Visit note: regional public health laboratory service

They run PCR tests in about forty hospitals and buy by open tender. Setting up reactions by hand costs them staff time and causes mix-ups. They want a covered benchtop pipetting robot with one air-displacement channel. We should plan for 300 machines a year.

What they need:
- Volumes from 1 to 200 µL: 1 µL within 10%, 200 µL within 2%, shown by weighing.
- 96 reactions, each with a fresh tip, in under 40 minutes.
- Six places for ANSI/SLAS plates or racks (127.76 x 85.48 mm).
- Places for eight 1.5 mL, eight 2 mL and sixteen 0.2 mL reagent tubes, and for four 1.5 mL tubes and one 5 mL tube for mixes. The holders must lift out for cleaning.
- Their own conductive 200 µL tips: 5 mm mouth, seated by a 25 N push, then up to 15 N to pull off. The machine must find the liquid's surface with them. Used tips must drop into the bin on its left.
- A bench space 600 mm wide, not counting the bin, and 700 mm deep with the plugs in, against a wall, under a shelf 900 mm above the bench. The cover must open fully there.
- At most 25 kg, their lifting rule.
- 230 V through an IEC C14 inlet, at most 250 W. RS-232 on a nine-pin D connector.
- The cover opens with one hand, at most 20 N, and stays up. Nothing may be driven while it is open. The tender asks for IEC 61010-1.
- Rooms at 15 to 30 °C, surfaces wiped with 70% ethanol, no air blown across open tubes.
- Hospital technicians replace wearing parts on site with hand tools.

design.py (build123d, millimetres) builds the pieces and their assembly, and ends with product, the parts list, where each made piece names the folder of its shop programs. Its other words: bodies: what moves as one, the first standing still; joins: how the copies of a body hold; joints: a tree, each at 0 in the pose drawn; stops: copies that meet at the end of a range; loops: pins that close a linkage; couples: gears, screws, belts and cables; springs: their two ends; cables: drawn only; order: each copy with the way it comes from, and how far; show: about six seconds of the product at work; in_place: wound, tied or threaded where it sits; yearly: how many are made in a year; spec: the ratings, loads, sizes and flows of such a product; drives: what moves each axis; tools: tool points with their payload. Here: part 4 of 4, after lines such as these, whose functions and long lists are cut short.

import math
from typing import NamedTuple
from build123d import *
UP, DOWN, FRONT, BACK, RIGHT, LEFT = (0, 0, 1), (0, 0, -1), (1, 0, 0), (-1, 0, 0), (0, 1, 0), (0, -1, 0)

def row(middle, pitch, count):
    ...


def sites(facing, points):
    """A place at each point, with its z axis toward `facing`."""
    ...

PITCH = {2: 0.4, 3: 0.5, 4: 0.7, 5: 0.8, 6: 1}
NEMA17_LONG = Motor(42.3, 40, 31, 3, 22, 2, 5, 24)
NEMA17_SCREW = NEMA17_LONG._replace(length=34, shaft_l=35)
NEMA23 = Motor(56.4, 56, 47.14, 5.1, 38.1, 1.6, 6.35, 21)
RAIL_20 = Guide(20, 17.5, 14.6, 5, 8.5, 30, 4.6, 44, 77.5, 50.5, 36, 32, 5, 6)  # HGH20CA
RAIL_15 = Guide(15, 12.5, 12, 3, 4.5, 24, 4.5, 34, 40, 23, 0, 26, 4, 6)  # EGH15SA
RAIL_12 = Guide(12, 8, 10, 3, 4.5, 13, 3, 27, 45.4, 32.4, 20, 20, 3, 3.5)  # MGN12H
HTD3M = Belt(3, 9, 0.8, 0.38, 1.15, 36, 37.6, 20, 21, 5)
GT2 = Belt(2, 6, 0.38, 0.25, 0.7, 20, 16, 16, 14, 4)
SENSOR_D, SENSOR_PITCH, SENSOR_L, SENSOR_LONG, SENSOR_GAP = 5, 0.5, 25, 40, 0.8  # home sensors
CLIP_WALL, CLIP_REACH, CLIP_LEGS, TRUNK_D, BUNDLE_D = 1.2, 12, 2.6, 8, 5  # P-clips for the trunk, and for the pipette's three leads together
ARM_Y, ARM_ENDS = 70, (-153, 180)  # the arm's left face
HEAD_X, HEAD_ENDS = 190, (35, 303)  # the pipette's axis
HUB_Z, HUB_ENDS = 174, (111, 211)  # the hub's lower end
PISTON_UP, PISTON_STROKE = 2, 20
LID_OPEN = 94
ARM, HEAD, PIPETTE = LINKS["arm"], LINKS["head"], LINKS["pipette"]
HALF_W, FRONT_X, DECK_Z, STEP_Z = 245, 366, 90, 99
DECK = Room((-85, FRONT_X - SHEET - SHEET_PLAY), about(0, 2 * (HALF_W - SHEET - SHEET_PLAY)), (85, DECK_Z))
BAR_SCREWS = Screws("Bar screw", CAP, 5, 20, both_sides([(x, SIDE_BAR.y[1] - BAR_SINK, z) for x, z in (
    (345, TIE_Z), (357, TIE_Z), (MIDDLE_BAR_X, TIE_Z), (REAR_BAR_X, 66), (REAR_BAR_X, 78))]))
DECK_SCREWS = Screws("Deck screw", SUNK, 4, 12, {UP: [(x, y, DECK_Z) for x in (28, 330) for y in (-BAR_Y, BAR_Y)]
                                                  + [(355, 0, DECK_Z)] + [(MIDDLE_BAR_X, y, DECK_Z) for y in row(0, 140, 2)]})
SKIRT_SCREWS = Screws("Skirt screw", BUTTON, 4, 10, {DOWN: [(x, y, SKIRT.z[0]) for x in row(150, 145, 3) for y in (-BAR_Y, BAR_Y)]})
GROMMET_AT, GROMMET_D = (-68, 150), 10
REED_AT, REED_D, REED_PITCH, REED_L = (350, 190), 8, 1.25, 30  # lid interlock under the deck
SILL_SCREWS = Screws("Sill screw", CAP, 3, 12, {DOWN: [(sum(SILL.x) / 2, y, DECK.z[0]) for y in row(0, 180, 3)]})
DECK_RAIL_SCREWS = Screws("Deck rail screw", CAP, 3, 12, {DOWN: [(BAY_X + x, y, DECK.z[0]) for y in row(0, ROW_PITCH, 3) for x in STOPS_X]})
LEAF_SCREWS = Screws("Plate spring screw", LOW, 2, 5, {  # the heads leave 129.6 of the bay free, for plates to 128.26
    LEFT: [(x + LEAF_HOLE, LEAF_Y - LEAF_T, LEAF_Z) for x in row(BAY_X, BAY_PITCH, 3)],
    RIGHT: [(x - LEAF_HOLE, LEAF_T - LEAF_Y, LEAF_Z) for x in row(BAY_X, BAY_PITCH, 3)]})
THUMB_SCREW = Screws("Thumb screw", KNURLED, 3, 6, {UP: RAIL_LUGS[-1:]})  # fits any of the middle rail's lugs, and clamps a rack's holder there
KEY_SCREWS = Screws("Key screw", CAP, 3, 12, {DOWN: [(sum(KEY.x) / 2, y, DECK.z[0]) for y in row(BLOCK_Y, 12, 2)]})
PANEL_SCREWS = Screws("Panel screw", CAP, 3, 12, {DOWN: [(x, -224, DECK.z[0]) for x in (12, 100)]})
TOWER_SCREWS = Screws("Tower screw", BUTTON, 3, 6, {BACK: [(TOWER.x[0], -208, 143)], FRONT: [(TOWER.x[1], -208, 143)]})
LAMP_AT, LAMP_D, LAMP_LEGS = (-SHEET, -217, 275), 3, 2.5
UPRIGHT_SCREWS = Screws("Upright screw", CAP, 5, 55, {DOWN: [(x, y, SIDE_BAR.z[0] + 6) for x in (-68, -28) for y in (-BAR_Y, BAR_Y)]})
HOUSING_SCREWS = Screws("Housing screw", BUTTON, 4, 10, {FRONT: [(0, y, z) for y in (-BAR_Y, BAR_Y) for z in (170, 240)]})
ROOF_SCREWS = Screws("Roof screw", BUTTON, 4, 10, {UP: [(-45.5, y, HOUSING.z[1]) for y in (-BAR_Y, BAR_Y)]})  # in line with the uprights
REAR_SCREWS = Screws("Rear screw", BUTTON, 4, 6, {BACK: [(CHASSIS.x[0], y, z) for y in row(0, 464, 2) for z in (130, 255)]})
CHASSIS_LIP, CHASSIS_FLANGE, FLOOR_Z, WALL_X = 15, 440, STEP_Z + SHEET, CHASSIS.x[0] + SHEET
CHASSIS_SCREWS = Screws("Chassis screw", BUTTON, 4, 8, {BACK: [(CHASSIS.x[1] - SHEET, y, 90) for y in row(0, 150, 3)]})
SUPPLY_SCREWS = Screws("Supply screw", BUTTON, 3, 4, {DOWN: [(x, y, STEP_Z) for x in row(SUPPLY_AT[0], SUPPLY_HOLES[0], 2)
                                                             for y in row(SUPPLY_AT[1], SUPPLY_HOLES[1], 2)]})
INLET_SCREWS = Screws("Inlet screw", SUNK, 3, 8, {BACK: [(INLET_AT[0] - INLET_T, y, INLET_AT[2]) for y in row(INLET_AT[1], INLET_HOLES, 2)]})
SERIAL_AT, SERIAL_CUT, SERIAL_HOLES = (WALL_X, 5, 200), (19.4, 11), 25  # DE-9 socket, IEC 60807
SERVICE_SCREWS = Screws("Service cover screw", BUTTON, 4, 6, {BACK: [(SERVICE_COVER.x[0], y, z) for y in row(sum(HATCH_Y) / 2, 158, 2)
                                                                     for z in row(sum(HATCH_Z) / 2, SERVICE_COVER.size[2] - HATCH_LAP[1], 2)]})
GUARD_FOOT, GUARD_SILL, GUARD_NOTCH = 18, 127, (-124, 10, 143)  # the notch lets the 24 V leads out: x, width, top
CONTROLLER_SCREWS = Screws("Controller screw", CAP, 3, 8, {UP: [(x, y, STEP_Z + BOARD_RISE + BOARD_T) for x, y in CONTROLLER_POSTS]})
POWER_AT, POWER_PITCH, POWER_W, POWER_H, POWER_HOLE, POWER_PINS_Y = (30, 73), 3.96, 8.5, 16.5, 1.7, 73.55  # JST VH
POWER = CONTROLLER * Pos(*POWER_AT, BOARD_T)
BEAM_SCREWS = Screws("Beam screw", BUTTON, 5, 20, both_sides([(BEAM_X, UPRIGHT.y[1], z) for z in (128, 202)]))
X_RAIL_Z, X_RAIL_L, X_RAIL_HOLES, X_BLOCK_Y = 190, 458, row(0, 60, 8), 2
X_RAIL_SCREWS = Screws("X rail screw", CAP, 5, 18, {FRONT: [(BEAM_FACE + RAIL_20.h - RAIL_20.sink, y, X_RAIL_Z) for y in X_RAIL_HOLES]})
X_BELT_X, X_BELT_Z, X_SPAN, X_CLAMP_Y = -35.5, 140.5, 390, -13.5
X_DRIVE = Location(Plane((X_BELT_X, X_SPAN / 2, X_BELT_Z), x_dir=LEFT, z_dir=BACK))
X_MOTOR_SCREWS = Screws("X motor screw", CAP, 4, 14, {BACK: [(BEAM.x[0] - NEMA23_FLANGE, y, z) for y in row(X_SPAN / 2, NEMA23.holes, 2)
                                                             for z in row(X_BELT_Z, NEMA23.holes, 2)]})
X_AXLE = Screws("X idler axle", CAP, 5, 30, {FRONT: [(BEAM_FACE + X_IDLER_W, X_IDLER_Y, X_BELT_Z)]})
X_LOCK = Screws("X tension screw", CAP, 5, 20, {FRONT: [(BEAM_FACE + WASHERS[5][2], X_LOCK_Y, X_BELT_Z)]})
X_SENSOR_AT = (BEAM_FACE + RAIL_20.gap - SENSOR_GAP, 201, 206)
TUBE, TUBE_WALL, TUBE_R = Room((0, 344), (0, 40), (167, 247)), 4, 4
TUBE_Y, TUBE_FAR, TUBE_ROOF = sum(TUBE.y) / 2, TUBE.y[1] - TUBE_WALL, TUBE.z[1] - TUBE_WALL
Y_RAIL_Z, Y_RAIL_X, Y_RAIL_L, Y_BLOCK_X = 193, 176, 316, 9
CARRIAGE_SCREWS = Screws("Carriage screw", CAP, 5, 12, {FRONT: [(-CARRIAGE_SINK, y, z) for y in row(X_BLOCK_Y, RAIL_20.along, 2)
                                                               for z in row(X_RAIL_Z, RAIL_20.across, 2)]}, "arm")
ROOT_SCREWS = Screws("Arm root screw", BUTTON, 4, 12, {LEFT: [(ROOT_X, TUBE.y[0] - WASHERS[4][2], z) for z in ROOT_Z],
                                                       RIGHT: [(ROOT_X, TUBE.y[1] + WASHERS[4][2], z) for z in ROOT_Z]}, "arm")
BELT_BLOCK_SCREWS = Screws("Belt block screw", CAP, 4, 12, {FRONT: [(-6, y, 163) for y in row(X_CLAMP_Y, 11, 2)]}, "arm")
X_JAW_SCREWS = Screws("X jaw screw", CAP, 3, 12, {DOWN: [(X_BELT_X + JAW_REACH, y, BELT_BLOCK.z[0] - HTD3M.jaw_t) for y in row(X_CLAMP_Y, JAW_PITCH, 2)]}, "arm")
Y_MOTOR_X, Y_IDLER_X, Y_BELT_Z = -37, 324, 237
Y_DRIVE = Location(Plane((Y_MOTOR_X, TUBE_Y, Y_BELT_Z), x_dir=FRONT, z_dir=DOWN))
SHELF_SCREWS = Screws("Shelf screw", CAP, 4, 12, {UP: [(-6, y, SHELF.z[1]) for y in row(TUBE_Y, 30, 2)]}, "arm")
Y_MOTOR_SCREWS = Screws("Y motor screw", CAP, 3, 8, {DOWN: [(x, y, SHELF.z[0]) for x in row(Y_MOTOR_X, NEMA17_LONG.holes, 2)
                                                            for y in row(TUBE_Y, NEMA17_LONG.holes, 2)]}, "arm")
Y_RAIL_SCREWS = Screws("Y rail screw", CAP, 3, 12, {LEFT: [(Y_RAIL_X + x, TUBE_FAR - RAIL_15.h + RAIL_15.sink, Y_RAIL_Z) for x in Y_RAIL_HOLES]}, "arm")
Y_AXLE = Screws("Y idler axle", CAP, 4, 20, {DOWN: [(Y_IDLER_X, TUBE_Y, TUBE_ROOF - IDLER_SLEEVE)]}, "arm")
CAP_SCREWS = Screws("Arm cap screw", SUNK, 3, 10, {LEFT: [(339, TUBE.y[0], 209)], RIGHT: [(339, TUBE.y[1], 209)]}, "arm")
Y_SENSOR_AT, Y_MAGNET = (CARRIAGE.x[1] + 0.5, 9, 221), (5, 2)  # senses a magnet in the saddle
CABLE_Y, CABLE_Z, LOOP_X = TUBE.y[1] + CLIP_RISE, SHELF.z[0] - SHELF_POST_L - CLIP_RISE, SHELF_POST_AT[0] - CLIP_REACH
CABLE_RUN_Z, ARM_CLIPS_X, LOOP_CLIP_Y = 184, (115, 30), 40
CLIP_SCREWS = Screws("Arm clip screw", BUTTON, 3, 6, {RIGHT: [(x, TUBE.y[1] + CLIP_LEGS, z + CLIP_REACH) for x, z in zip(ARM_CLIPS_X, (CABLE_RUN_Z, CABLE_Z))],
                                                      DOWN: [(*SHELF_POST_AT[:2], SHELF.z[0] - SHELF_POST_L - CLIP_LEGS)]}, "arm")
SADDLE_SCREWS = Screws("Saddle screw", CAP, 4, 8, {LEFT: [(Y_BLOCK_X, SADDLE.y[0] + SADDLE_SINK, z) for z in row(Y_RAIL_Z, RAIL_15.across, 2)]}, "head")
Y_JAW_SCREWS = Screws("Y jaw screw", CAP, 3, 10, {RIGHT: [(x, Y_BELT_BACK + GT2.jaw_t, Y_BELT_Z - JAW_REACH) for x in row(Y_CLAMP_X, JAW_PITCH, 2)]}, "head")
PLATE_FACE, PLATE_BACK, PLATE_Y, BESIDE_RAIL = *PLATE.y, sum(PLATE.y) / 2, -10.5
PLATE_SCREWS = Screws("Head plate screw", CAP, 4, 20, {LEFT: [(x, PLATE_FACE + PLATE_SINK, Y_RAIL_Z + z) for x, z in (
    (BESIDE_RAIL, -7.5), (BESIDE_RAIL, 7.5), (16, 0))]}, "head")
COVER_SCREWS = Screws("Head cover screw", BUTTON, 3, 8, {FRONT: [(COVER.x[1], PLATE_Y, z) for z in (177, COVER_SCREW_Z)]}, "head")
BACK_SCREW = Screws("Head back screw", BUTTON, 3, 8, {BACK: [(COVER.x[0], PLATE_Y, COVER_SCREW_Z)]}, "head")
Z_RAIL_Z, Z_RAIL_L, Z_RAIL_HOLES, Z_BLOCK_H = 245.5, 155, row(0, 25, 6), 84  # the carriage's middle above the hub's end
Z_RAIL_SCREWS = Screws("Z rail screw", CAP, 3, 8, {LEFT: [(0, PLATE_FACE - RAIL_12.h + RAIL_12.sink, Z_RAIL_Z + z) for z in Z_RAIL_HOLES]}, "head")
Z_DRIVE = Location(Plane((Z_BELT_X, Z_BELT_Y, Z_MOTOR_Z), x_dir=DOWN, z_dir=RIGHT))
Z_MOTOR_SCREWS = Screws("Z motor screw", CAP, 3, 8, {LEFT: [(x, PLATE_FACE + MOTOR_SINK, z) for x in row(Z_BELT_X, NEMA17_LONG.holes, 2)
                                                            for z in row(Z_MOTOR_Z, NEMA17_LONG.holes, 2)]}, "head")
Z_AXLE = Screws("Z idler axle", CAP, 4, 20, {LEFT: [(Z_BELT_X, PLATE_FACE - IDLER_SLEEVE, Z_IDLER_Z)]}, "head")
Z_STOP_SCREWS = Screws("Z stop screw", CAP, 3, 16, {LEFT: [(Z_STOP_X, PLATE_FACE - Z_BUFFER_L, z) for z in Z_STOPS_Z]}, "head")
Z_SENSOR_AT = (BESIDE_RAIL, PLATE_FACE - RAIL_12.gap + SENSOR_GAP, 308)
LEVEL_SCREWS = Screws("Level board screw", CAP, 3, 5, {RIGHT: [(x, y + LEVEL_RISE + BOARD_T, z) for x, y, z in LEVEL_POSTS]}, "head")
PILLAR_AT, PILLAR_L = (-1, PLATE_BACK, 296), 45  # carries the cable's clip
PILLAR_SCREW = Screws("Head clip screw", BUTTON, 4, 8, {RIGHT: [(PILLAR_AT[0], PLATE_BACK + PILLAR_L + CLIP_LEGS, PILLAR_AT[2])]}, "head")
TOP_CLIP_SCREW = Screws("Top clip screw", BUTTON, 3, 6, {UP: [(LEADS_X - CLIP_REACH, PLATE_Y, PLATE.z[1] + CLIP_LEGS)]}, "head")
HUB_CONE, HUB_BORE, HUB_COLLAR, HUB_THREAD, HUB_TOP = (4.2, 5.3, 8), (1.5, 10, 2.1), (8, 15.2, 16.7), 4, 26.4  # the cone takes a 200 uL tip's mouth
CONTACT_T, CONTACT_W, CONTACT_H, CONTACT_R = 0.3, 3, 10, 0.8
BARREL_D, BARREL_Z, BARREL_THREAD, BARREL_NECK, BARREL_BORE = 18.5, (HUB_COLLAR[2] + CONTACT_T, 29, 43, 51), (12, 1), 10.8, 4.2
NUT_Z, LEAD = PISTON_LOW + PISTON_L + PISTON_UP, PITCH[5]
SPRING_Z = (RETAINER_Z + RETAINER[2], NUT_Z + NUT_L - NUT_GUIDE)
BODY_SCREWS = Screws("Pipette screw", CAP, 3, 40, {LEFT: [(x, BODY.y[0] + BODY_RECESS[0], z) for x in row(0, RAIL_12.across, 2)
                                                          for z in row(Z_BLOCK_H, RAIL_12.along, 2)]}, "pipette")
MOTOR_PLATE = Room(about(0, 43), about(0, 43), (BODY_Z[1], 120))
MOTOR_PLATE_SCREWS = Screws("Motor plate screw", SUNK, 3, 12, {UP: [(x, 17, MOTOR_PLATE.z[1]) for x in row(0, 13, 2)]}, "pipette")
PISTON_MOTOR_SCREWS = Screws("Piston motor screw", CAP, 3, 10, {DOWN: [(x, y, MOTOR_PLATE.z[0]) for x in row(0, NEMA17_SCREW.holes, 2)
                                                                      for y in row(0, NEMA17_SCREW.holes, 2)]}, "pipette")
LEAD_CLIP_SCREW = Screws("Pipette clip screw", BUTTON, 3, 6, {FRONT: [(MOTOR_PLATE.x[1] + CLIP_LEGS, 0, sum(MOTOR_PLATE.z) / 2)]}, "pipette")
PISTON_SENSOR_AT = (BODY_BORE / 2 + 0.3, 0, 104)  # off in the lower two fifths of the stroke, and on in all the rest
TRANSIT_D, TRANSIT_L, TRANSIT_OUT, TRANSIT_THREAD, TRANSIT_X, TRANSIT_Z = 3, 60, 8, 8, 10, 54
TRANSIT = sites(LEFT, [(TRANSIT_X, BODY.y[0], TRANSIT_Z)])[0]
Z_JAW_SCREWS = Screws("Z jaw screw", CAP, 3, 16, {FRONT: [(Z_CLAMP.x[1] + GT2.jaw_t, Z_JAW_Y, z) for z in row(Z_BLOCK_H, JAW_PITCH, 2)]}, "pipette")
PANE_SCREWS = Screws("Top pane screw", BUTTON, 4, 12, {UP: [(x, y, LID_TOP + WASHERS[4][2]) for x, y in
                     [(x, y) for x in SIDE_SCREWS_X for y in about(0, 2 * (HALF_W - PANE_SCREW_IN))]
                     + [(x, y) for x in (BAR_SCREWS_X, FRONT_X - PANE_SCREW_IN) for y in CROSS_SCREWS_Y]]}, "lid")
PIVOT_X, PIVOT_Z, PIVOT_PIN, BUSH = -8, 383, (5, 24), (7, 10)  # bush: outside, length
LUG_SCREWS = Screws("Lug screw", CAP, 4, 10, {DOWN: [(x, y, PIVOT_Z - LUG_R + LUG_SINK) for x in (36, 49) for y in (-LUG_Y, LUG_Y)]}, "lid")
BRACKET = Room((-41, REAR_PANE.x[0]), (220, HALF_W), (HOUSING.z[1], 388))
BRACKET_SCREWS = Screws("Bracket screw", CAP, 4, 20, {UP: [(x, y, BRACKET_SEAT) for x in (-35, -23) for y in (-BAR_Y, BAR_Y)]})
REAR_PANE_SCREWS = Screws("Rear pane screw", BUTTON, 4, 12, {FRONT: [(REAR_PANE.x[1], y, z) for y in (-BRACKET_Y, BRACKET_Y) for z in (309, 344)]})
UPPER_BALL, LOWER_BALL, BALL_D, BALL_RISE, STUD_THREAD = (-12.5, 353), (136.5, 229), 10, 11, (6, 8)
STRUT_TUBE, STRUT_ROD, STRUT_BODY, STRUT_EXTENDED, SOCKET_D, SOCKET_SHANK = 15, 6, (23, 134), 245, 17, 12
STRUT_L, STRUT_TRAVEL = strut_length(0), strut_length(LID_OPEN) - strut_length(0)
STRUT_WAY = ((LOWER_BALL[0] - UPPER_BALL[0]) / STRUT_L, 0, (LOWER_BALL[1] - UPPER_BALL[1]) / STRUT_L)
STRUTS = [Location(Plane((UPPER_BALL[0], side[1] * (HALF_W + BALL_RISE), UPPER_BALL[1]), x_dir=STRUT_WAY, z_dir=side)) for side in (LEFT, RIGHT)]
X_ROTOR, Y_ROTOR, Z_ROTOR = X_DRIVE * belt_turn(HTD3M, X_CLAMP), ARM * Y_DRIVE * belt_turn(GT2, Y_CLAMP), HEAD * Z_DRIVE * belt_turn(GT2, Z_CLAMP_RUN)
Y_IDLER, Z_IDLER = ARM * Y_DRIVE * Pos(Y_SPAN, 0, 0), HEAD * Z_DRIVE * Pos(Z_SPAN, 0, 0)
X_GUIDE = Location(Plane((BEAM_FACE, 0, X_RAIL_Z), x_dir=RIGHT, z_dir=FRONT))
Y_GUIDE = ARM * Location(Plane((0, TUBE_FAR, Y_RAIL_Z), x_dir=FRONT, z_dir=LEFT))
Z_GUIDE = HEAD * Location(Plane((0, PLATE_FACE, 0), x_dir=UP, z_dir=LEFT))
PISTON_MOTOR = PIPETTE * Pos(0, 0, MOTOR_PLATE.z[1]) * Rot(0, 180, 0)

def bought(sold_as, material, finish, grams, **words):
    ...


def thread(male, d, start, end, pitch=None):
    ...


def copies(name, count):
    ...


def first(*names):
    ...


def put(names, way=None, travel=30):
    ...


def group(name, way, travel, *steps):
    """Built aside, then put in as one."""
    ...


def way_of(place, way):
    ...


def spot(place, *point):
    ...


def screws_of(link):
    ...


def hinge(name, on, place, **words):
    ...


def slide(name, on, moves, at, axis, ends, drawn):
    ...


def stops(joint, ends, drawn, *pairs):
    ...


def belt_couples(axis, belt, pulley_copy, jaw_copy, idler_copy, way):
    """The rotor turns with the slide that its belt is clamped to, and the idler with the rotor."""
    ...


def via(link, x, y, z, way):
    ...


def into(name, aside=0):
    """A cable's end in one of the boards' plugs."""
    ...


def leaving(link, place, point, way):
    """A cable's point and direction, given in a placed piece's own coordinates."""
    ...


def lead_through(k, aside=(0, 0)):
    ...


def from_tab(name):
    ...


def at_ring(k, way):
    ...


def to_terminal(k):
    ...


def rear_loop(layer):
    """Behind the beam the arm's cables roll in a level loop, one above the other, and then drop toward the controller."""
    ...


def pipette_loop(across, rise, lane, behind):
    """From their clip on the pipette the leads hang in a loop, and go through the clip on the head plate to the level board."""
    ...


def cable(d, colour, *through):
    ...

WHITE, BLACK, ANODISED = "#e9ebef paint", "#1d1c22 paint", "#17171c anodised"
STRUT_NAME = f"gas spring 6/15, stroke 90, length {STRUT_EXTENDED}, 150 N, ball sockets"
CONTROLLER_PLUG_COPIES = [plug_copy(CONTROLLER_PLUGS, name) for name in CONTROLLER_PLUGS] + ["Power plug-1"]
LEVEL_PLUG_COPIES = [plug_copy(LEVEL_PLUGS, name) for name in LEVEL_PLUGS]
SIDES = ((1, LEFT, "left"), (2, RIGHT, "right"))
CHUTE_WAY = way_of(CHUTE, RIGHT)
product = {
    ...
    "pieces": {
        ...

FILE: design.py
        "X belt": bought("timing belt HTD 3M, 9 wide, endless, 888 long, 296 teeth", "rubber", "black rubber", 20, flexible=True),
        "Y belt": bought("timing belt GT2, 6 wide, endless, 762 long, 381 teeth", "rubber", "black rubber", 7, flexible=True),
        "Z belt": bought("timing belt GT2, 6 wide, endless, 320 long, 160 teeth", "rubber", "black rubber", 3, flexible=True),
        "X belt jaw": bought("toothed clamp plate for HTD 3M belt, 9 wide", "aluminium", ANODISED, 5),
        "Belt jaw": bought("toothed clamp plate for GT2 belt, 6 wide", "aluminium", ANODISED, 2.4),
        "Gas strut tube": bought(STRUT_NAME, "mild steel S235", "black paint", 66), "Gas strut rod": bought(STRUT_NAME, "steel C45", "blackened steel", 34),
        "Ball stud": bought(STRUT_NAME, "zinc steel", "zinc steel", 8, threads=[thread(True, STUD_THREAD[0], (0, 0, -BALL_RISE), (0, 0, -BALL_RISE - STUD_THREAD[1]))]),
    },

    "bodies": {
        "frame": [],
        "arm": first("X carriage", "Carriage plate", "Belt block", "X belt jaw", "Arm tube", "Arm cap", "Motor shelf", "Y motor", "Idler sleeve", "Y idler washer", "Dome nut",
                     "Y belt", "Y rail", "Y home sensor", "Shelf pillar") + ["Sensor nut-2"] + copies("Cable clip", 4)[1:] + copies("Arm root washer", 4)
        + copies("Arm root pin", 2) + copies("Y buffer", 2) + screws_of("arm"),
        "head": first("Y carriage", "Saddle", "Belt jaw", "Head spacer", "Head plate", "Z rail", "Z home sensor", "Z motor", "Z idler nut", "Z belt", "Level board", "Cable pillar",
                      "Head cover", "Head back", "Saddle magnet") + ["Idler sleeve-2", "Sensor nut-3", "Cable clip-5", "Bundle clip-1"]
        + copies("Head pin", 2) + copies("Z rail pin", 2) + copies("Z buffer", 2) + copies("Level board standoff", 2) + LEVEL_PLUG_COPIES + screws_of("head"),
        "pipette": first("Z carriage", "Pipette body", "Belt bridge", "Tip hub", "Hub contact", "Hub O-ring", "Barrel", "Seal O-ring", "Seal sleeve", "Seal retainer", "Piston spring",
                         "Motor plate", "Piston motor", "Piston home sensor") + ["Belt jaw-2", "Sensor nut-4", "Bundle clip-2"] + screws_of("pipette"),
        "piston": first("Piston", "Piston nut", "Nut pin"), "transit screw": ["Transit screw-1"],
        "X rotor": first("X motor shaft", "X pulley", "X set screw"), "X idler": ["X idler-1"] + copies("Idler outer ring", 2),
        "Y rotor": first("Y motor shaft", "Pulley", "Set screw"), "Y idler": ["Idler wheel-1"],
        "Z rotor": ["Z motor shaft-1", "Pulley-2", "Set screw-2"], "Z idler": ["Idler wheel-2"],
        "piston rotor": ["Lead screw-1"],
        "lid": first("Left lid rail", "Right lid rail", "Front lid rail", "Lid bar", "Top pane", "Front pane", "Left pane", "Right pane", "Magnet block", "Lid magnet")
        + [copy for name in ("Lid corner", "Lid post", "Lid lug", "Hinge bush", "Strut washer", "Strut bush") for copy in copies(name, 2)]
        + copies("Top pane washer", 10) + ["Ball stud-3", "Ball stud-4"] + screws_of("lid"),
        **{f"{side} strut": [f"Gas strut tube-{k}"] for k, _, side in SIDES},
        **{f"{side} strut rod": [f"Gas strut rod-{k}"] for k, _, side in SIDES},
    },
    "joins": [
        *[[pin, "Deck-1", "press"] for pin in copies("Block pin", 4)],
        ["Grommet-1", "Deck-1", "press"],  # its lip is folded through the hole and springs out behind it
        *[[pin, "X beam-1", "press"] for pin in copies("Beam pin", 4) + copies("X rail pin", 2)],
        *[[pin, on, "press"] for name, on in (("Arm root pin", "Carriage plate-1"), ("Head pin", "Head spacer-1"), ("Z rail pin", "Head plate-1")) for pin in copies(name, 2)],
        *[[part, "Chassis-1", "press"] for part in copies("Inlet clinch nut", 2) + copies("Controller standoff", 4) + copies("Earth stud", 2) + ["Clip stud-1"]
          + copies("Guard stud", 2) + copies("Rear clinch nut", 8)[4:]],
        *[[part, "Housing-1", "press"] for part in copies("Rear clinch nut", 4) + ["Earth stud-3"]],
        *[[receptacle, "Mains inlet-1", "press"] for receptacle in copies("Receptacle", 3)],
        *[[clip, on, "glue"] for clip, on in zip(copies("Lead clip", 4), first("Right bar", "Right bar", "Rear bar", "Housing"))],
        ["Saddle magnet-1", "Saddle-1", "glue"],
        *[[outer, "X idler-1", "press"] for outer in copies("Idler outer ring", 2)],
        ["Skirt side-1", "Skirt-1", "weld"], ["Piston-1", "Piston nut-1", "press"], ["Nut pin-1", "Piston nut-1", "press"],
        *[[f"Sole-{k}", f"Foot-{k}", "glue"] for k in (1, 2, 3, 4)],
        ["Y buffer-1", "Carriage plate-1", "glue"], ["Y buffer-2", "Arm cap-1", "glue"], ["Power lamp-1", "Housing-1", "glue"], ["Chute-1", "Chute panel-1", "glue"],
        ["Reagent block-1", "Deck-1", "rests"], ["Mix block-1", "Deck-1", "rests"],
        *[[plug, "Controller board-1", "solder"] for plug in CONTROLLER_PLUG_COPIES], *[[plug, "Level board-1", "solder"] for plug in LEVEL_PLUG_COPIES],
        # the lid's frame is TIG welded and ground flush; elastic glue, 1.5 thick, keeps its upright panes on their tongues
        *[join for k, _, side in SIDES for rail, pane in [(f"{side.title()} lid rail-1", f"{side.title()} pane-1")] for join in (
            [rail, f"Lid corner-{k}", "weld"], ["Front lid rail-1", f"Lid corner-{k}", "weld"], [f"Lid post-{k}", f"Lid corner-{k}", "weld"],
            [rail, "Lid bar-1", "weld"], [pane, rail, "glue"], [pane, f"Lid post-{k}", "glue"],
            ["Front pane-1", f"Lid post-{k}", "glue"], [f"Hinge bush-{k}", f"Lid lug-{k}", "press"], [f"Hinge pin-{k}", f"{side.title()} hinge bracket-1", "press"])],
        ["Front pane-1", "Front lid rail-1", "glue"], ["Magnet block-1", "Front pane-1", "glue"], ["Lid magnet-1", "Magnet block-1", "glue"],
    ],
    "joints": [
        slide("X", "frame", "arm", spot(X_GUIDE, ARM_Y + X_BLOCK_Y, 0, RAIL_20.h), RIGHT, ARM_ENDS, ARM_Y),
        slide("Y", "arm", "head", spot(Y_GUIDE, HEAD_X + Y_BLOCK_X, 0, RAIL_15.h), FRONT, HEAD_ENDS, HEAD_X),
        slide("Z", "head", "pipette", spot(Z_GUIDE, HUB_Z + Z_BLOCK_H, 0, RAIL_12.h), UP, HUB_ENDS, HUB_Z),
        slide("piston", "pipette", "piston", spot(PIPETTE, 0, 0, NUT_Z), UP, (0, PISTON_STROKE), PISTON_UP),
        hinge("X rotor", "frame", X_DRIVE), hinge("X idler", "frame", X_DRIVE * Pos(X_SPAN, 0, 0)),
        hinge("Y rotor", "arm", ARM * Y_DRIVE), hinge("Y idler", "arm", Y_IDLER),
        hinge("Z rotor", "head", HEAD * Z_DRIVE), hinge("Z idler", "head", Z_IDLER),
        hinge("piston rotor", "pipette", PISTON_MOTOR),
        {**hinge("transit screw", "pipette", PIPETTE * TRANSIT), "type": "screw", "pitch": PITCH[TRANSIT_D], "range": [-360 * TRANSIT_OUT / PITCH[TRANSIT_D], 0]},
        hinge("lid", "frame", sites(LEFT, [(PIVOT_X, 0, PIVOT_Z)])[0], range=[0, LID_OPEN], holds_by=["Gas strut rod-1", "Gas strut tube-1"]),
        # each strut has a ball joint at both ends, and only turns about the studs' axes
        *[hinge(f"{side} strut", "frame", STRUTS[k - 1]) for k, _, side in SIDES],
        *[slide(f"{side} strut rod", f"{side} strut", f"{side} strut rod", spot(STRUTS[k - 1], STRUT_BODY[1], 0, 0), STRUT_WAY, (0, STRUT_TRAVEL), 0) for k, _, side in SIDES],
    ],
    "loops": [{"between": [f"{side} strut rod", "lid"], "at": spot(STRUTS[k - 1], STRUT_L, 0, 0), "axis": list(RIGHT)} for k, _, side in SIDES],
    "stops": [
        *stops("X", ARM_ENDS, ARM_Y, ("Carriage plate-1", "X buffer-1"), ("Carriage plate-1", "X buffer-2")),
        *stops("Y", HEAD_ENDS, HEAD_X, ("Saddle-1", "Y buffer-1"), ("Y carriage-1", "Y buffer-2")),
        *stops("Z", HUB_ENDS, HUB_Z, ("Z carriage-1", "Z buffer-1"), ("Z carriage-1", "Z buffer-2")),
        *stops("piston", (0, PISTON_STROKE), PISTON_UP, *[("Nut pin-1", "Pipette body-1")] * 2),
        *stops("lid", (0, LID_OPEN), 0, ("Lid post-1", "Deck-1"), ("Lid lug-1", "Left hinge bracket-1")),
    ],
    "couples": [
        *belt_couples("X", HTD3M, "X pulley-1", "X belt jaw-1", "X idler-1", 1),
        *belt_couples("Y", GT2, "Pulley-1", "Belt jaw-1", "Idler wheel-1", -1),
        *belt_couples("Z", GT2, "Pulley-2", "Belt jaw-2", "Idler wheel-2", 1),
        {"follows": "piston rotor", "drive": "piston", "ratio": 360 / LEAD, "between": ["Lead screw-1", "Piston nut-1"]},
    ],
    "springs": [{"copy": "Piston spring-1", "from": ["pipette", spot(PIPETTE, 0, 0, SPRING_Z[0])], "to": ["piston", spot(PIPETTE, 0, 0, SPRING_Z[1])]}],
    "drives": [  # rated: the motor's running torque, four tenths of its holding torque, over the pulley's radius or through the screw
        {"joint": "X", "by": first("X motor", "X motor shaft"), "rated": 28, "peak": 58, "speed": 300},
        {"joint": "Y", "by": first("Y motor", "Y motor shaft"), "rated": 26, "peak": 60, "speed": 300},
        # against the pipette's 5.5 N, Z strips a tip with 20 N at rated and 54 at peak; seated at rated a tip holds with 17 N, and at peak with 36
        {"joint": "Z", "by": first("Z motor", "Z motor shaft"), "rated": 26, "peak": 60, "speed": 100},
        {"joint": "piston", "by": first("Piston motor", "Lead screw"), "rated": 95, "peak": 240, "speed": 12},  # driven at 0.4 A; the screw passes on three tenths
    ],
    "tools": [{"on": "Tip hub-1", "at": spot(PIPETTE, 0, 0, 0), "payload_kg": 0.001}],  # one tip with 200 uL
    # Supply rails
    #   230 V, 2 A: the inlet, through its fuse and two-pole switch, to the power supply, all under the mains guard.
    #     Earth goes to a stud of its own; a second stud earths the supply, and a third the guard and the housing, whose wire lets it be lifted clear.
    #   24 V, 6.5 A: the supply, by two wires of 0.75 mm2, to the controller's Power plug (10 A) and 4 A fuse; it feeds Z's DRV8825 driver, the relays and the home sensors.
    #   24 V switched, 1.6 A: through the lid's relay K1 to the DRV8825 drivers of X, Y and the piston.
    #   5 V, 1 A: a regulator on the controller; it feeds the processor, the RS-232 transceiver, the level sensor, the lamp and the lid's input.
    # Loads and inputs
    #   X motor, 1.5 A: driver A1, plug X motor.   Y motor, 1.2 A: driver A2, plug Y motor, tied along the trunk.
    #   Z motor, 1.2 A: driver A3.   Piston motor, set to 0.4 A to spare the nut's pin: driver A4, by a screened lead.   Both go through the trunk and the level board's plugs.
    #   X and Y home sensors: inputs of the processor, plugs X sensor and Y sensor.   Z and piston home sensors: inputs, through the trunk.
    #   Hub contact: a coaxial lead (RG178) to the level board's 280 kHz oscillator, whose frequency goes through the trunk to a counter input.
    #     A buffer drives the screen with the core's own voltage, so neither the motors' chopping nor the lead's bending reaches the core.
    #   Lid sensor, changeover: plug Lid. The lid is the stop: open, or with its lead cut or earthed, it drops K1 and gates off Z's steps, without the processor.
    #     The processor compares both contacts and the switched rail, and can drop K1 itself. Z keeps its holding current then, and through a reset.
    #   Lamp, 10 mA: plug Lamp.   Serial socket: the transceiver, plug Serial.   There is no encoder or fan.
    "cables": [
        cable(2.5, "brown", *from_tab("live"), via("frame", -158, 172, 160, DOWN), via("frame", -178, 164, 136, DOWN), *to_terminal(0)),
        cable(2.5, "blue", *from_tab("neutral"), via("frame", -152, 184, 156, DOWN), *to_terminal(1)),
        cable(2.5, "green", *from_tab("earth"), via("frame", -146, 206, 120, DOWN), at_ring(0, BACK)),
        cable(2.5, "green", at_ring(1, FRONT), *to_terminal(2)),
        cable(2.5, "green", at_ring(3, FRONT), via("frame", -195, 205, 250, DOWN), via("frame", -175, 170, 205, LEFT), via("frame", -155, 135, 238, UP),
              via("frame", -145, 180, 268, RIGHT), via("frame", -145, 228, 210, DOWN), via("frame", -145, 228, 125, DOWN), at_ring(2, BACK)),
        *[cable(2, colour, leaving("frame", POWER, (x, 0, POWER_H), UP), *[via("frame", GUARD_NOTCH[0] + x, y, 138, RIGHT) for y in (-36, 140)],
                via("frame", x - 130, 160, 128, DOWN), *to_terminal(k)) for colour, k, x in zip(("black", "red"), (3, 5), row(0, POWER_PITCH, 2))],
        cable(4, "black", via("frame", -103, X_SPAN / 2 - NEMA23.side / 2, X_BELT_Z, LEFT), via("frame", -108, -45, 140, LEFT), into("X motor")),
        cable(2.5, "grey", via("frame", X_SENSOR_AT[0] - SENSOR_L, *X_SENSOR_AT[1:], BACK), via("frame", -88, 180, 190, LEFT), via("frame", -105, -165, 150, LEFT), into("X sensor")),
        cable(3, "grey", via("frame", *REED_AT, DECK.z[0] - 0.5 - REED_L, DOWN), via("frame", 338, 189, 43, BACK), *lead_through(0), *lead_through(1),
              via("frame", -40, GROMMET_AT[1], 52, BACK), via("frame", *GROMMET_AT, DECK.z[0] - 4, UP), via("frame", *GROMMET_AT, DECK_Z + 4, UP), via("frame", -76, 125, 115, LEFT),
              *lead_through(2), via("frame", -90, -170, 125, LEFT), via("frame", -125, -208, 138, BACK), into("Lid")),
        *[cable(1.2, colour, via("frame", LAMP_AT[0] - 5, LAMP_AT[1] + leg, LAMP_AT[2], BACK), via("frame", -80, LAMP_AT[1] + leg - 5, LAMP_AT[2], BACK),
                *lead_through(3, (0, leg / 2)), via("frame", -115, leg - 236, 185, DOWN), via("frame", leg - 166, -205, 150, DOWN), into("Lamp", leg))
          for colour, leg in zip(("black", "red"), row(0, LAMP_LEGS, 2))],
        cable(3, "grey", via("frame", WALL_X + 9, *SERIAL_AT[1:], FRONT), via("frame", -190, -15, 195, LEFT), via("frame", -183, -150, 165, LEFT), into("Serial")),
        cable(TRUNK_D, "black", via("head", PILLAR_AT[0] - 7, CABLE_Y, PILLAR_AT[2] - CLIP_REACH, FRONT), via("head", PILLAR_AT[0] + 7, CABLE_Y, PILLAR_AT[2] - CLIP_REACH, FRONT),
              via("head", 42, CABLE_Y, 288, FRONT), via("arm", 281, CABLE_Y, 236, DOWN), via("arm", 229, CABLE_Y, CABLE_RUN_Z, BACK),
              *[via("arm", x + end, CABLE_Y, z, BACK) for x, z in zip(ARM_CLIPS_X, (CABLE_RUN_Z, CABLE_Z)) for end in (6, -6)],
              via("arm", -47, CABLE_Y, CABLE_Z, BACK), *rear_loop(0), via("frame", -167, -15, 155, LEFT), into("Trunk")),
        cable(4, "black", via("arm", Y_MOTOR_X - NEMA17_LONG.side / 2, TUBE_Y, 283, BACK), via("arm", -79, 38, 255, DOWN), *rear_loop(1),
              via("frame", -160, -35, 140, LEFT), via("frame", -130, -150, 150, LEFT), into("Y motor")),
        cable(2.5, "grey", via("arm", Y_SENSOR_AT[0] - SENSOR_LONG, *Y_SENSOR_AT[1:], BACK), via("arm", -45, 9, 218, BACK), *rear_loop(-1),
              via("frame", -145, -170, 145, LEFT), into("Y sensor")),
        cable(4, "black", via("head", PILLAR_AT[0] - 7, CABLE_Y, PILLAR_AT[2] - CLIP_REACH, BACK), via("head", -21, 38, 272, (0, -0.5, -0.87)),
              via("head", 5, 28, 265, FRONT), into("Head")),
        cable(2.5, "black", via("head", 33, PLATE_BACK + NEMA17_LONG.length, 304, RIGHT), via("head", 33, 43, 296, DOWN), via("head", 33, 30, 283, LEFT), into("Z motor")),
        cable(2, "grey", via("head", Z_SENSOR_AT[0], Z_SENSOR_AT[1] + SENSOR_L, Z_SENSOR_AT[2], RIGHT), via("head", -9, 24, 294, DOWN), into("Z sensor")),
        cable(3, "black", via("pipette", NEMA17_SCREW.side / 2, -14, 151, FRONT), via("pipette", 31, -14, 141, DOWN), *pipette_loop(-1, 0, 0, 21), into("Piston motor")),
        cable(2, "grey", via("pipette", PISTON_SENSOR_AT[0] + SENSOR_L, *PISTON_SENSOR_AT[1:], FRONT), via("pipette", 42, 0, 114, UP), via("pipette", 42, 0, 130, UP),
              via("pipette", 35, -5.5, 139, (-0.77, -0.64, 0)), *pipette_loop(1.4, 0.6, 4, 10), into("Piston sensor")),
        cable(1.8, "brown", via("pipette", 0, BARREL_D / 2 + 2 * CONTACT_T, HUB_COLLAR[2] + CONTACT_H, (0.5, 0.85, 0.1)), via("pipette", 17, 17, 38, UP),
              via("pipette", 24, 12, 105, UP), via("pipette", 25, 9, 128, UP), via("pipette", 25, -1, 137, LEFT), *pipette_loop(1, -1.2, -4, -14), into("Hub")),
    ],
    "order": [
        put("Left bar-1"), put(first("Front bar", "Middle bar", "Rear bar"), RIGHT), put("Right bar-1", RIGHT), *BAR_SCREWS.steps(),
        put(copies("Lead clip", 2), LEFT), put("Lead clip-3", UP),
        *group("deck", UP, 30,
               put("Deck-1"), put(copies("Block pin", 4) + ["Grommet-1"], UP, 12),
               *[step for k, way, leaves in ((1, LEFT, (1, 2, 3)), (2, RIGHT, (4, 5, 6))) for step in group(
                   f"sprung rail {k}", UP, 20, put(f"Outer rail-{k}"), put([f"Plate spring-{n}" for n in leaves], way), LEAF_SCREWS.steps()[k - 1])],
               put(first("Middle rail", "Sill", "Block key"), UP), *DECK_RAIL_SCREWS.steps(), *SILL_SCREWS.steps(), *KEY_SCREWS.steps(), *THUMB_SCREW.steps()),
        *DECK_SCREWS.steps(), put("Lid sensor-1", DOWN), put("Lid sensor nut-1", DOWN),
        *group("ejector", UP, 30, put("Chute panel-1"), put("Chute-1", CHUTE_WAY, 70), put("Ejector tower-1", UP), *TOWER_SCREWS.steps()),
        *PANEL_SCREWS.steps(),
        *group("X axis", UP, 60,
               put("X beam-1"), put(["Beam pin-1", "Beam pin-2"], LEFT), put(["Beam pin-3", "Beam pin-4"], RIGHT),
               put(copies("X rail pin", 2), FRONT), put("X rail-1", FRONT), *X_RAIL_SCREWS.steps(), put("X carriage-1", RIGHT, 210),
               put("X home sensor-1", BACK), put("Sensor nut-1", BACK),
               *group("X drive", BACK, 40, put(first("X motor", "X motor shaft")), put("X pulley-1", FRONT), put("X set screw-1", way_of(X_ROTOR, RIGHT), 20)),
               *X_MOTOR_SCREWS.steps(), put("Tension plate-1", BACK), put(["X washer-1", "X washer-3"], FRONT), *X_LOCK.steps(),
               *group("X idler wheel", FRONT, 30, put("X idler-1"), put(first("Idler inner ring", "Idler outer ring"), BACK), put("X washer-2", FRONT),
                      put(["Idler inner ring-2", "Idler outer ring-2"], FRONT)),
               *X_AXLE.steps(), {"put": ["X belt-1"], "in_place": "threaded"}, put("Upright-1", LEFT), put("Upright-2", RIGHT), *BEAM_SCREWS.steps(),
               put("X buffer pillar-1", RIGHT, 12), put("X buffer-1", RIGHT, 12), put("X buffer-2", LEFT, 12),
               *group("arm root", FRONT, 60,
                      put("Carriage plate-1"), put("Y buffer-1", FRONT), put("Y home sensor-1", BACK, 45), put("Sensor nut-2", BACK),
                      put("Belt block-1", BACK), *BELT_BLOCK_SCREWS.steps()),
               *CARRIAGE_SCREWS.steps(), {"put": ["X belt jaw-1"], "path": [[0, 0, -6], [50, 0, 0]]}, *X_JAW_SCREWS.steps(60)),
        *UPRIGHT_SCREWS.steps(), *group("skirt", DOWN, 70, put("Skirt-1"), put("Skirt side-1", BACK)), *SKIRT_SCREWS.steps(),
        put(copies("Front stem", 2) + copies("Rear stem", 2), DOWN), put(["Foot nut-3", "Foot nut-4"] + copies("Foot spacer", 2), DOWN, 60),
        put(["Foot nut-1", "Foot nut-2"], DOWN), put(copies("Foot washer", 2), DOWN), put(copies("Foot", 4), DOWN), put(copies("Sole", 4), DOWN),
        *group("Y drive", UP, 40,
               put(first("Y motor", "Y motor shaft")), put("Motor shelf-1", DOWN), *Y_MOTOR_SCREWS.steps(), put("Pulley-1", DOWN), put("Set screw-1", way_of(Y_ROTOR, RIGHT), 12),
               put("Shelf pillar-1", DOWN), put("Cable clip-4", DOWN), CLIP_SCREWS.steps()[1]),
        *SHELF_SCREWS.steps(),
        *group("arm", FRONT, 30,
               put("Arm tube-1"), put("Y rail-1", FRONT, 330), *Y_RAIL_SCREWS.steps(TUBE.size[1]),
               *group("Y slide", FRONT, 180, put("Y carriage-1"), put("Saddle-1", LEFT), *SADDLE_SCREWS.steps(), put("Saddle magnet-1", BACK)),
               put(first("Idler wheel", "Idler sleeve"), FRONT, 40), *Y_AXLE.steps(TUBE.size[2]),
               put("Y idler washer-1", UP), put("Dome nut-1", UP), put(["Cable clip-2", "Cable clip-3"], RIGHT), CLIP_SCREWS.steps()[0]),
        put(copies("Arm root pin", 2), RIGHT), put(["Arm root washer-1", "Arm root washer-2"], LEFT), put(["Arm root washer-3", "Arm root washer-4"], RIGHT), *ROOT_SCREWS.steps(),
        # the belt goes in at the arm's open end and over both wheels from below, with the idler slack; the jaw follows through its window, under the free run
        {"put": ["Y belt-1"], "in_place": "threaded"}, {"put": ["Belt jaw-1"], "path": [[0, 3, 0], [0, 0, -10], [0, 40, 0]]}, *Y_JAW_SCREWS.steps(TUBE.size[1]),
        *group("cap", FRONT, 30, put("Arm cap-1"), put("Y buffer-2", BACK)), *CAP_SCREWS.steps(),
        *group("spacer", LEFT, 30, put("Head spacer-1"), put(copies("Head pin", 2), RIGHT)),
        *group("Z axis", LEFT, 80,
               put("Head plate-1"), put(copies("Z rail pin", 2), LEFT), put("Z rail-1", LEFT), *Z_RAIL_SCREWS.steps(),
               put("Z carriage-1", UP, 100), put(copies("Z buffer", 2), LEFT), *Z_STOP_SCREWS.steps(),
               put("Z home sensor-1", RIGHT), put("Sensor nut-3", RIGHT),
               *group("Z drive", RIGHT, 30, put(first("Z motor", "Z motor shaft")), put("Pulley-2", LEFT), put("Set screw-2", way_of(Z_ROTOR, RIGHT), 12)),
               *Z_MOTOR_SCREWS.steps(), put("Z idler nut-1", RIGHT), put(["Idler wheel-2", "Idler sleeve-2"], LEFT), *Z_AXLE.steps(),
               {"put": ["Z belt-1"], "in_place": "threaded"}, put("Bundle clip-1", UP), *TOP_CLIP_SCREW.steps(), put(copies("Level board standoff", 2) + ["Cable pillar-1"], RIGHT),
               *group("level sensor", RIGHT, 60, put("Level board-1"), put(LEVEL_PLUG_COPIES, RIGHT)), *LEVEL_SCREWS.steps(), put("Cable clip-5", RIGHT), *PILLAR_SCREW.steps()),
        *PLATE_SCREWS.steps(),
        *group("pipette", LEFT, 60,
               put("Pipette body-1"),
               *group("barrel", DOWN, 30, put("Barrel-1"), put("Hub O-ring-1", DOWN), put("Hub contact-1", DOWN), put("Tip hub-1", DOWN),
                      put("Seal O-ring-1", UP), put("Seal sleeve-1", UP)),
               put("Seal retainer-1", UP, 70), put("Piston spring-1", UP, 70), *group("plunger", UP, 90, put("Piston nut-1"), put("Piston-1", DOWN)), put("Nut pin-1", LEFT),
               put("Motor plate-1", UP), *MOTOR_PLATE_SCREWS.steps(), put(first("Piston motor", "Lead screw"), UP, 40),
               *PISTON_MOTOR_SCREWS.steps(MOTOR_PLATE.z[0]), put("Transit screw-1", LEFT, TRANSIT_L),
               put("Piston home sensor-1", FRONT), put("Sensor nut-4", FRONT), put("Bundle clip-2", FRONT), *LEAD_CLIP_SCREW.steps()),
        *BODY_SCREWS.steps(), put("Belt bridge-1", LEFT, 60), put("Belt jaw-2", LEFT, 60), *Z_JAW_SCREWS.steps(),
        put("Head back-1", BACK), *BACK_SCREW.steps(), put("Head cover-1", UP, 210), *COVER_SCREWS.steps(),
        *group("electrics", BACK, 130,
               put("Chassis-1"), put(copies("Inlet clinch nut", 2) + copies("Rear clinch nut", 8)[4:], FRONT),
               put(copies("Controller standoff", 4) + copies("Earth stud", 2) + copies("Guard stud", 2), DOWN), put("Clip stud-1", BACK),
               put(copies("Earth terminal", 2), UP), put(copies("Earth nut", 2), UP), put("Power supply-1", UP), *SUPPLY_SCREWS.steps(),
               *group("controller", UP, 30, put("Controller board-1"), put(CONTROLLER_PLUG_COPIES, UP)), *CONTROLLER_SCREWS.steps(),
               put("Mains inlet-1", BACK, 40), *INLET_SCREWS.steps(), put(copies("Receptacle", 3), FRONT, 12),
               put("Serial socket-1", FRONT), put(copies("Jack post", 2), BACK), put("Cable clip-1", FRONT), put("Clip nut-1", FRONT),
               put("Mains guard-1", UP, 200), put("Earth terminal-3", UP), put(["Earth nut-3", "Guard nut-1"], UP)),
        *CHASSIS_SCREWS.steps(),  # the leads are plugged in now, in the open; the lamp's follows through the hatch
        *group("housing", UP, 210,
               put("Housing-1"), put(copies("Rear clinch nut", 4), FRONT), put(["Earth stud-3", "Power lamp-1"], BACK), put("Lead clip-4", RIGHT),
               put("Earth terminal-4", FRONT), put("Earth nut-4", FRONT)),
        *HOUSING_SCREWS.steps(), *ROOF_SCREWS.steps(), *REAR_SCREWS.steps(), put("Service cover-1", BACK), *SERVICE_SCREWS.steps(),
        put(first("Left hinge bracket", "Right hinge bracket"), UP), *BRACKET_SCREWS.steps(BRACKET.size[2]),
        put("Rear pane-1", FRONT), *REAR_PANE_SCREWS.steps(), put(first("Reagent block", "Mix block"), UP),

        *group("lid", UP, 310,
               put("Front lid rail-1"), *[put(f"Lid corner-{k}", way) for k, way, _ in SIDES], put(first("Left lid rail", "Right lid rail"), BACK), put("Lid bar-1", BACK),
               put(copies("Lid post", 2), DOWN), {"put": ["Front pane-1"], "path": [[-3, 0, 0], [0, 0, -300]]},
               *[{"put": [f"{side.title()} pane-1"], "path": [[0, -3 * way[1], 0], [0, 0, -300]]} for _, way, side in SIDES], put("Strut bush-1", RIGHT), put("Strut bush-2", LEFT),
               *[step for k, _, side in SIDES for step in group(f"{side} lug", DOWN, 30, put(f"Lid lug-{k}"), put(f"Hinge bush-{k}", LEFT, 12))], *LUG_SCREWS.steps(),
               *group("interlock", BACK, 30, put("Magnet block-1"), put("Lid magnet-1", DOWN)), put("Top pane-1", UP), put(copies("Top pane washer", 10), UP), *PANE_SCREWS.steps()),
        # the ball studs are screwed in first, and the struts are snapped onto them with the lid open
        *[step for k, way, _ in SIDES for step in (put([f"Hinge pin-{k}", f"Strut washer-{k}"], way, 40),
                                                   put([f"Gas strut tube-{k}", f"Gas strut rod-{k}", f"Ball stud-{k}", f"Ball stud-{k + 2}"], way))],
    ],
    "show": [
        {"move": {"lid": LID_OPEN}, "seconds": 1}, {"move": {"lid": 0}, "seconds": 1},
        {"move": {"X": -196, "Y": 82}, "seconds": 1}, {"move": {"Z": -55}, "seconds": 0.6}, {"move": {"piston": 16}, "seconds": 1.3}, {"move": {"Z": 20}, "seconds": 0.7},
        {"move": {"X": 50, "Y": -114}, "seconds": 1}, {"move": {"Z": -55}, "seconds": 0.7}, {"move": {"piston": -PISTON_UP}, "seconds": 1.5}, {"move": {"Z": 0}, "seconds": 0.6},
    ],
    "spec": {"size": [580, None, 390], "grams": 25000, "volts": 230, "watts": 250},
}
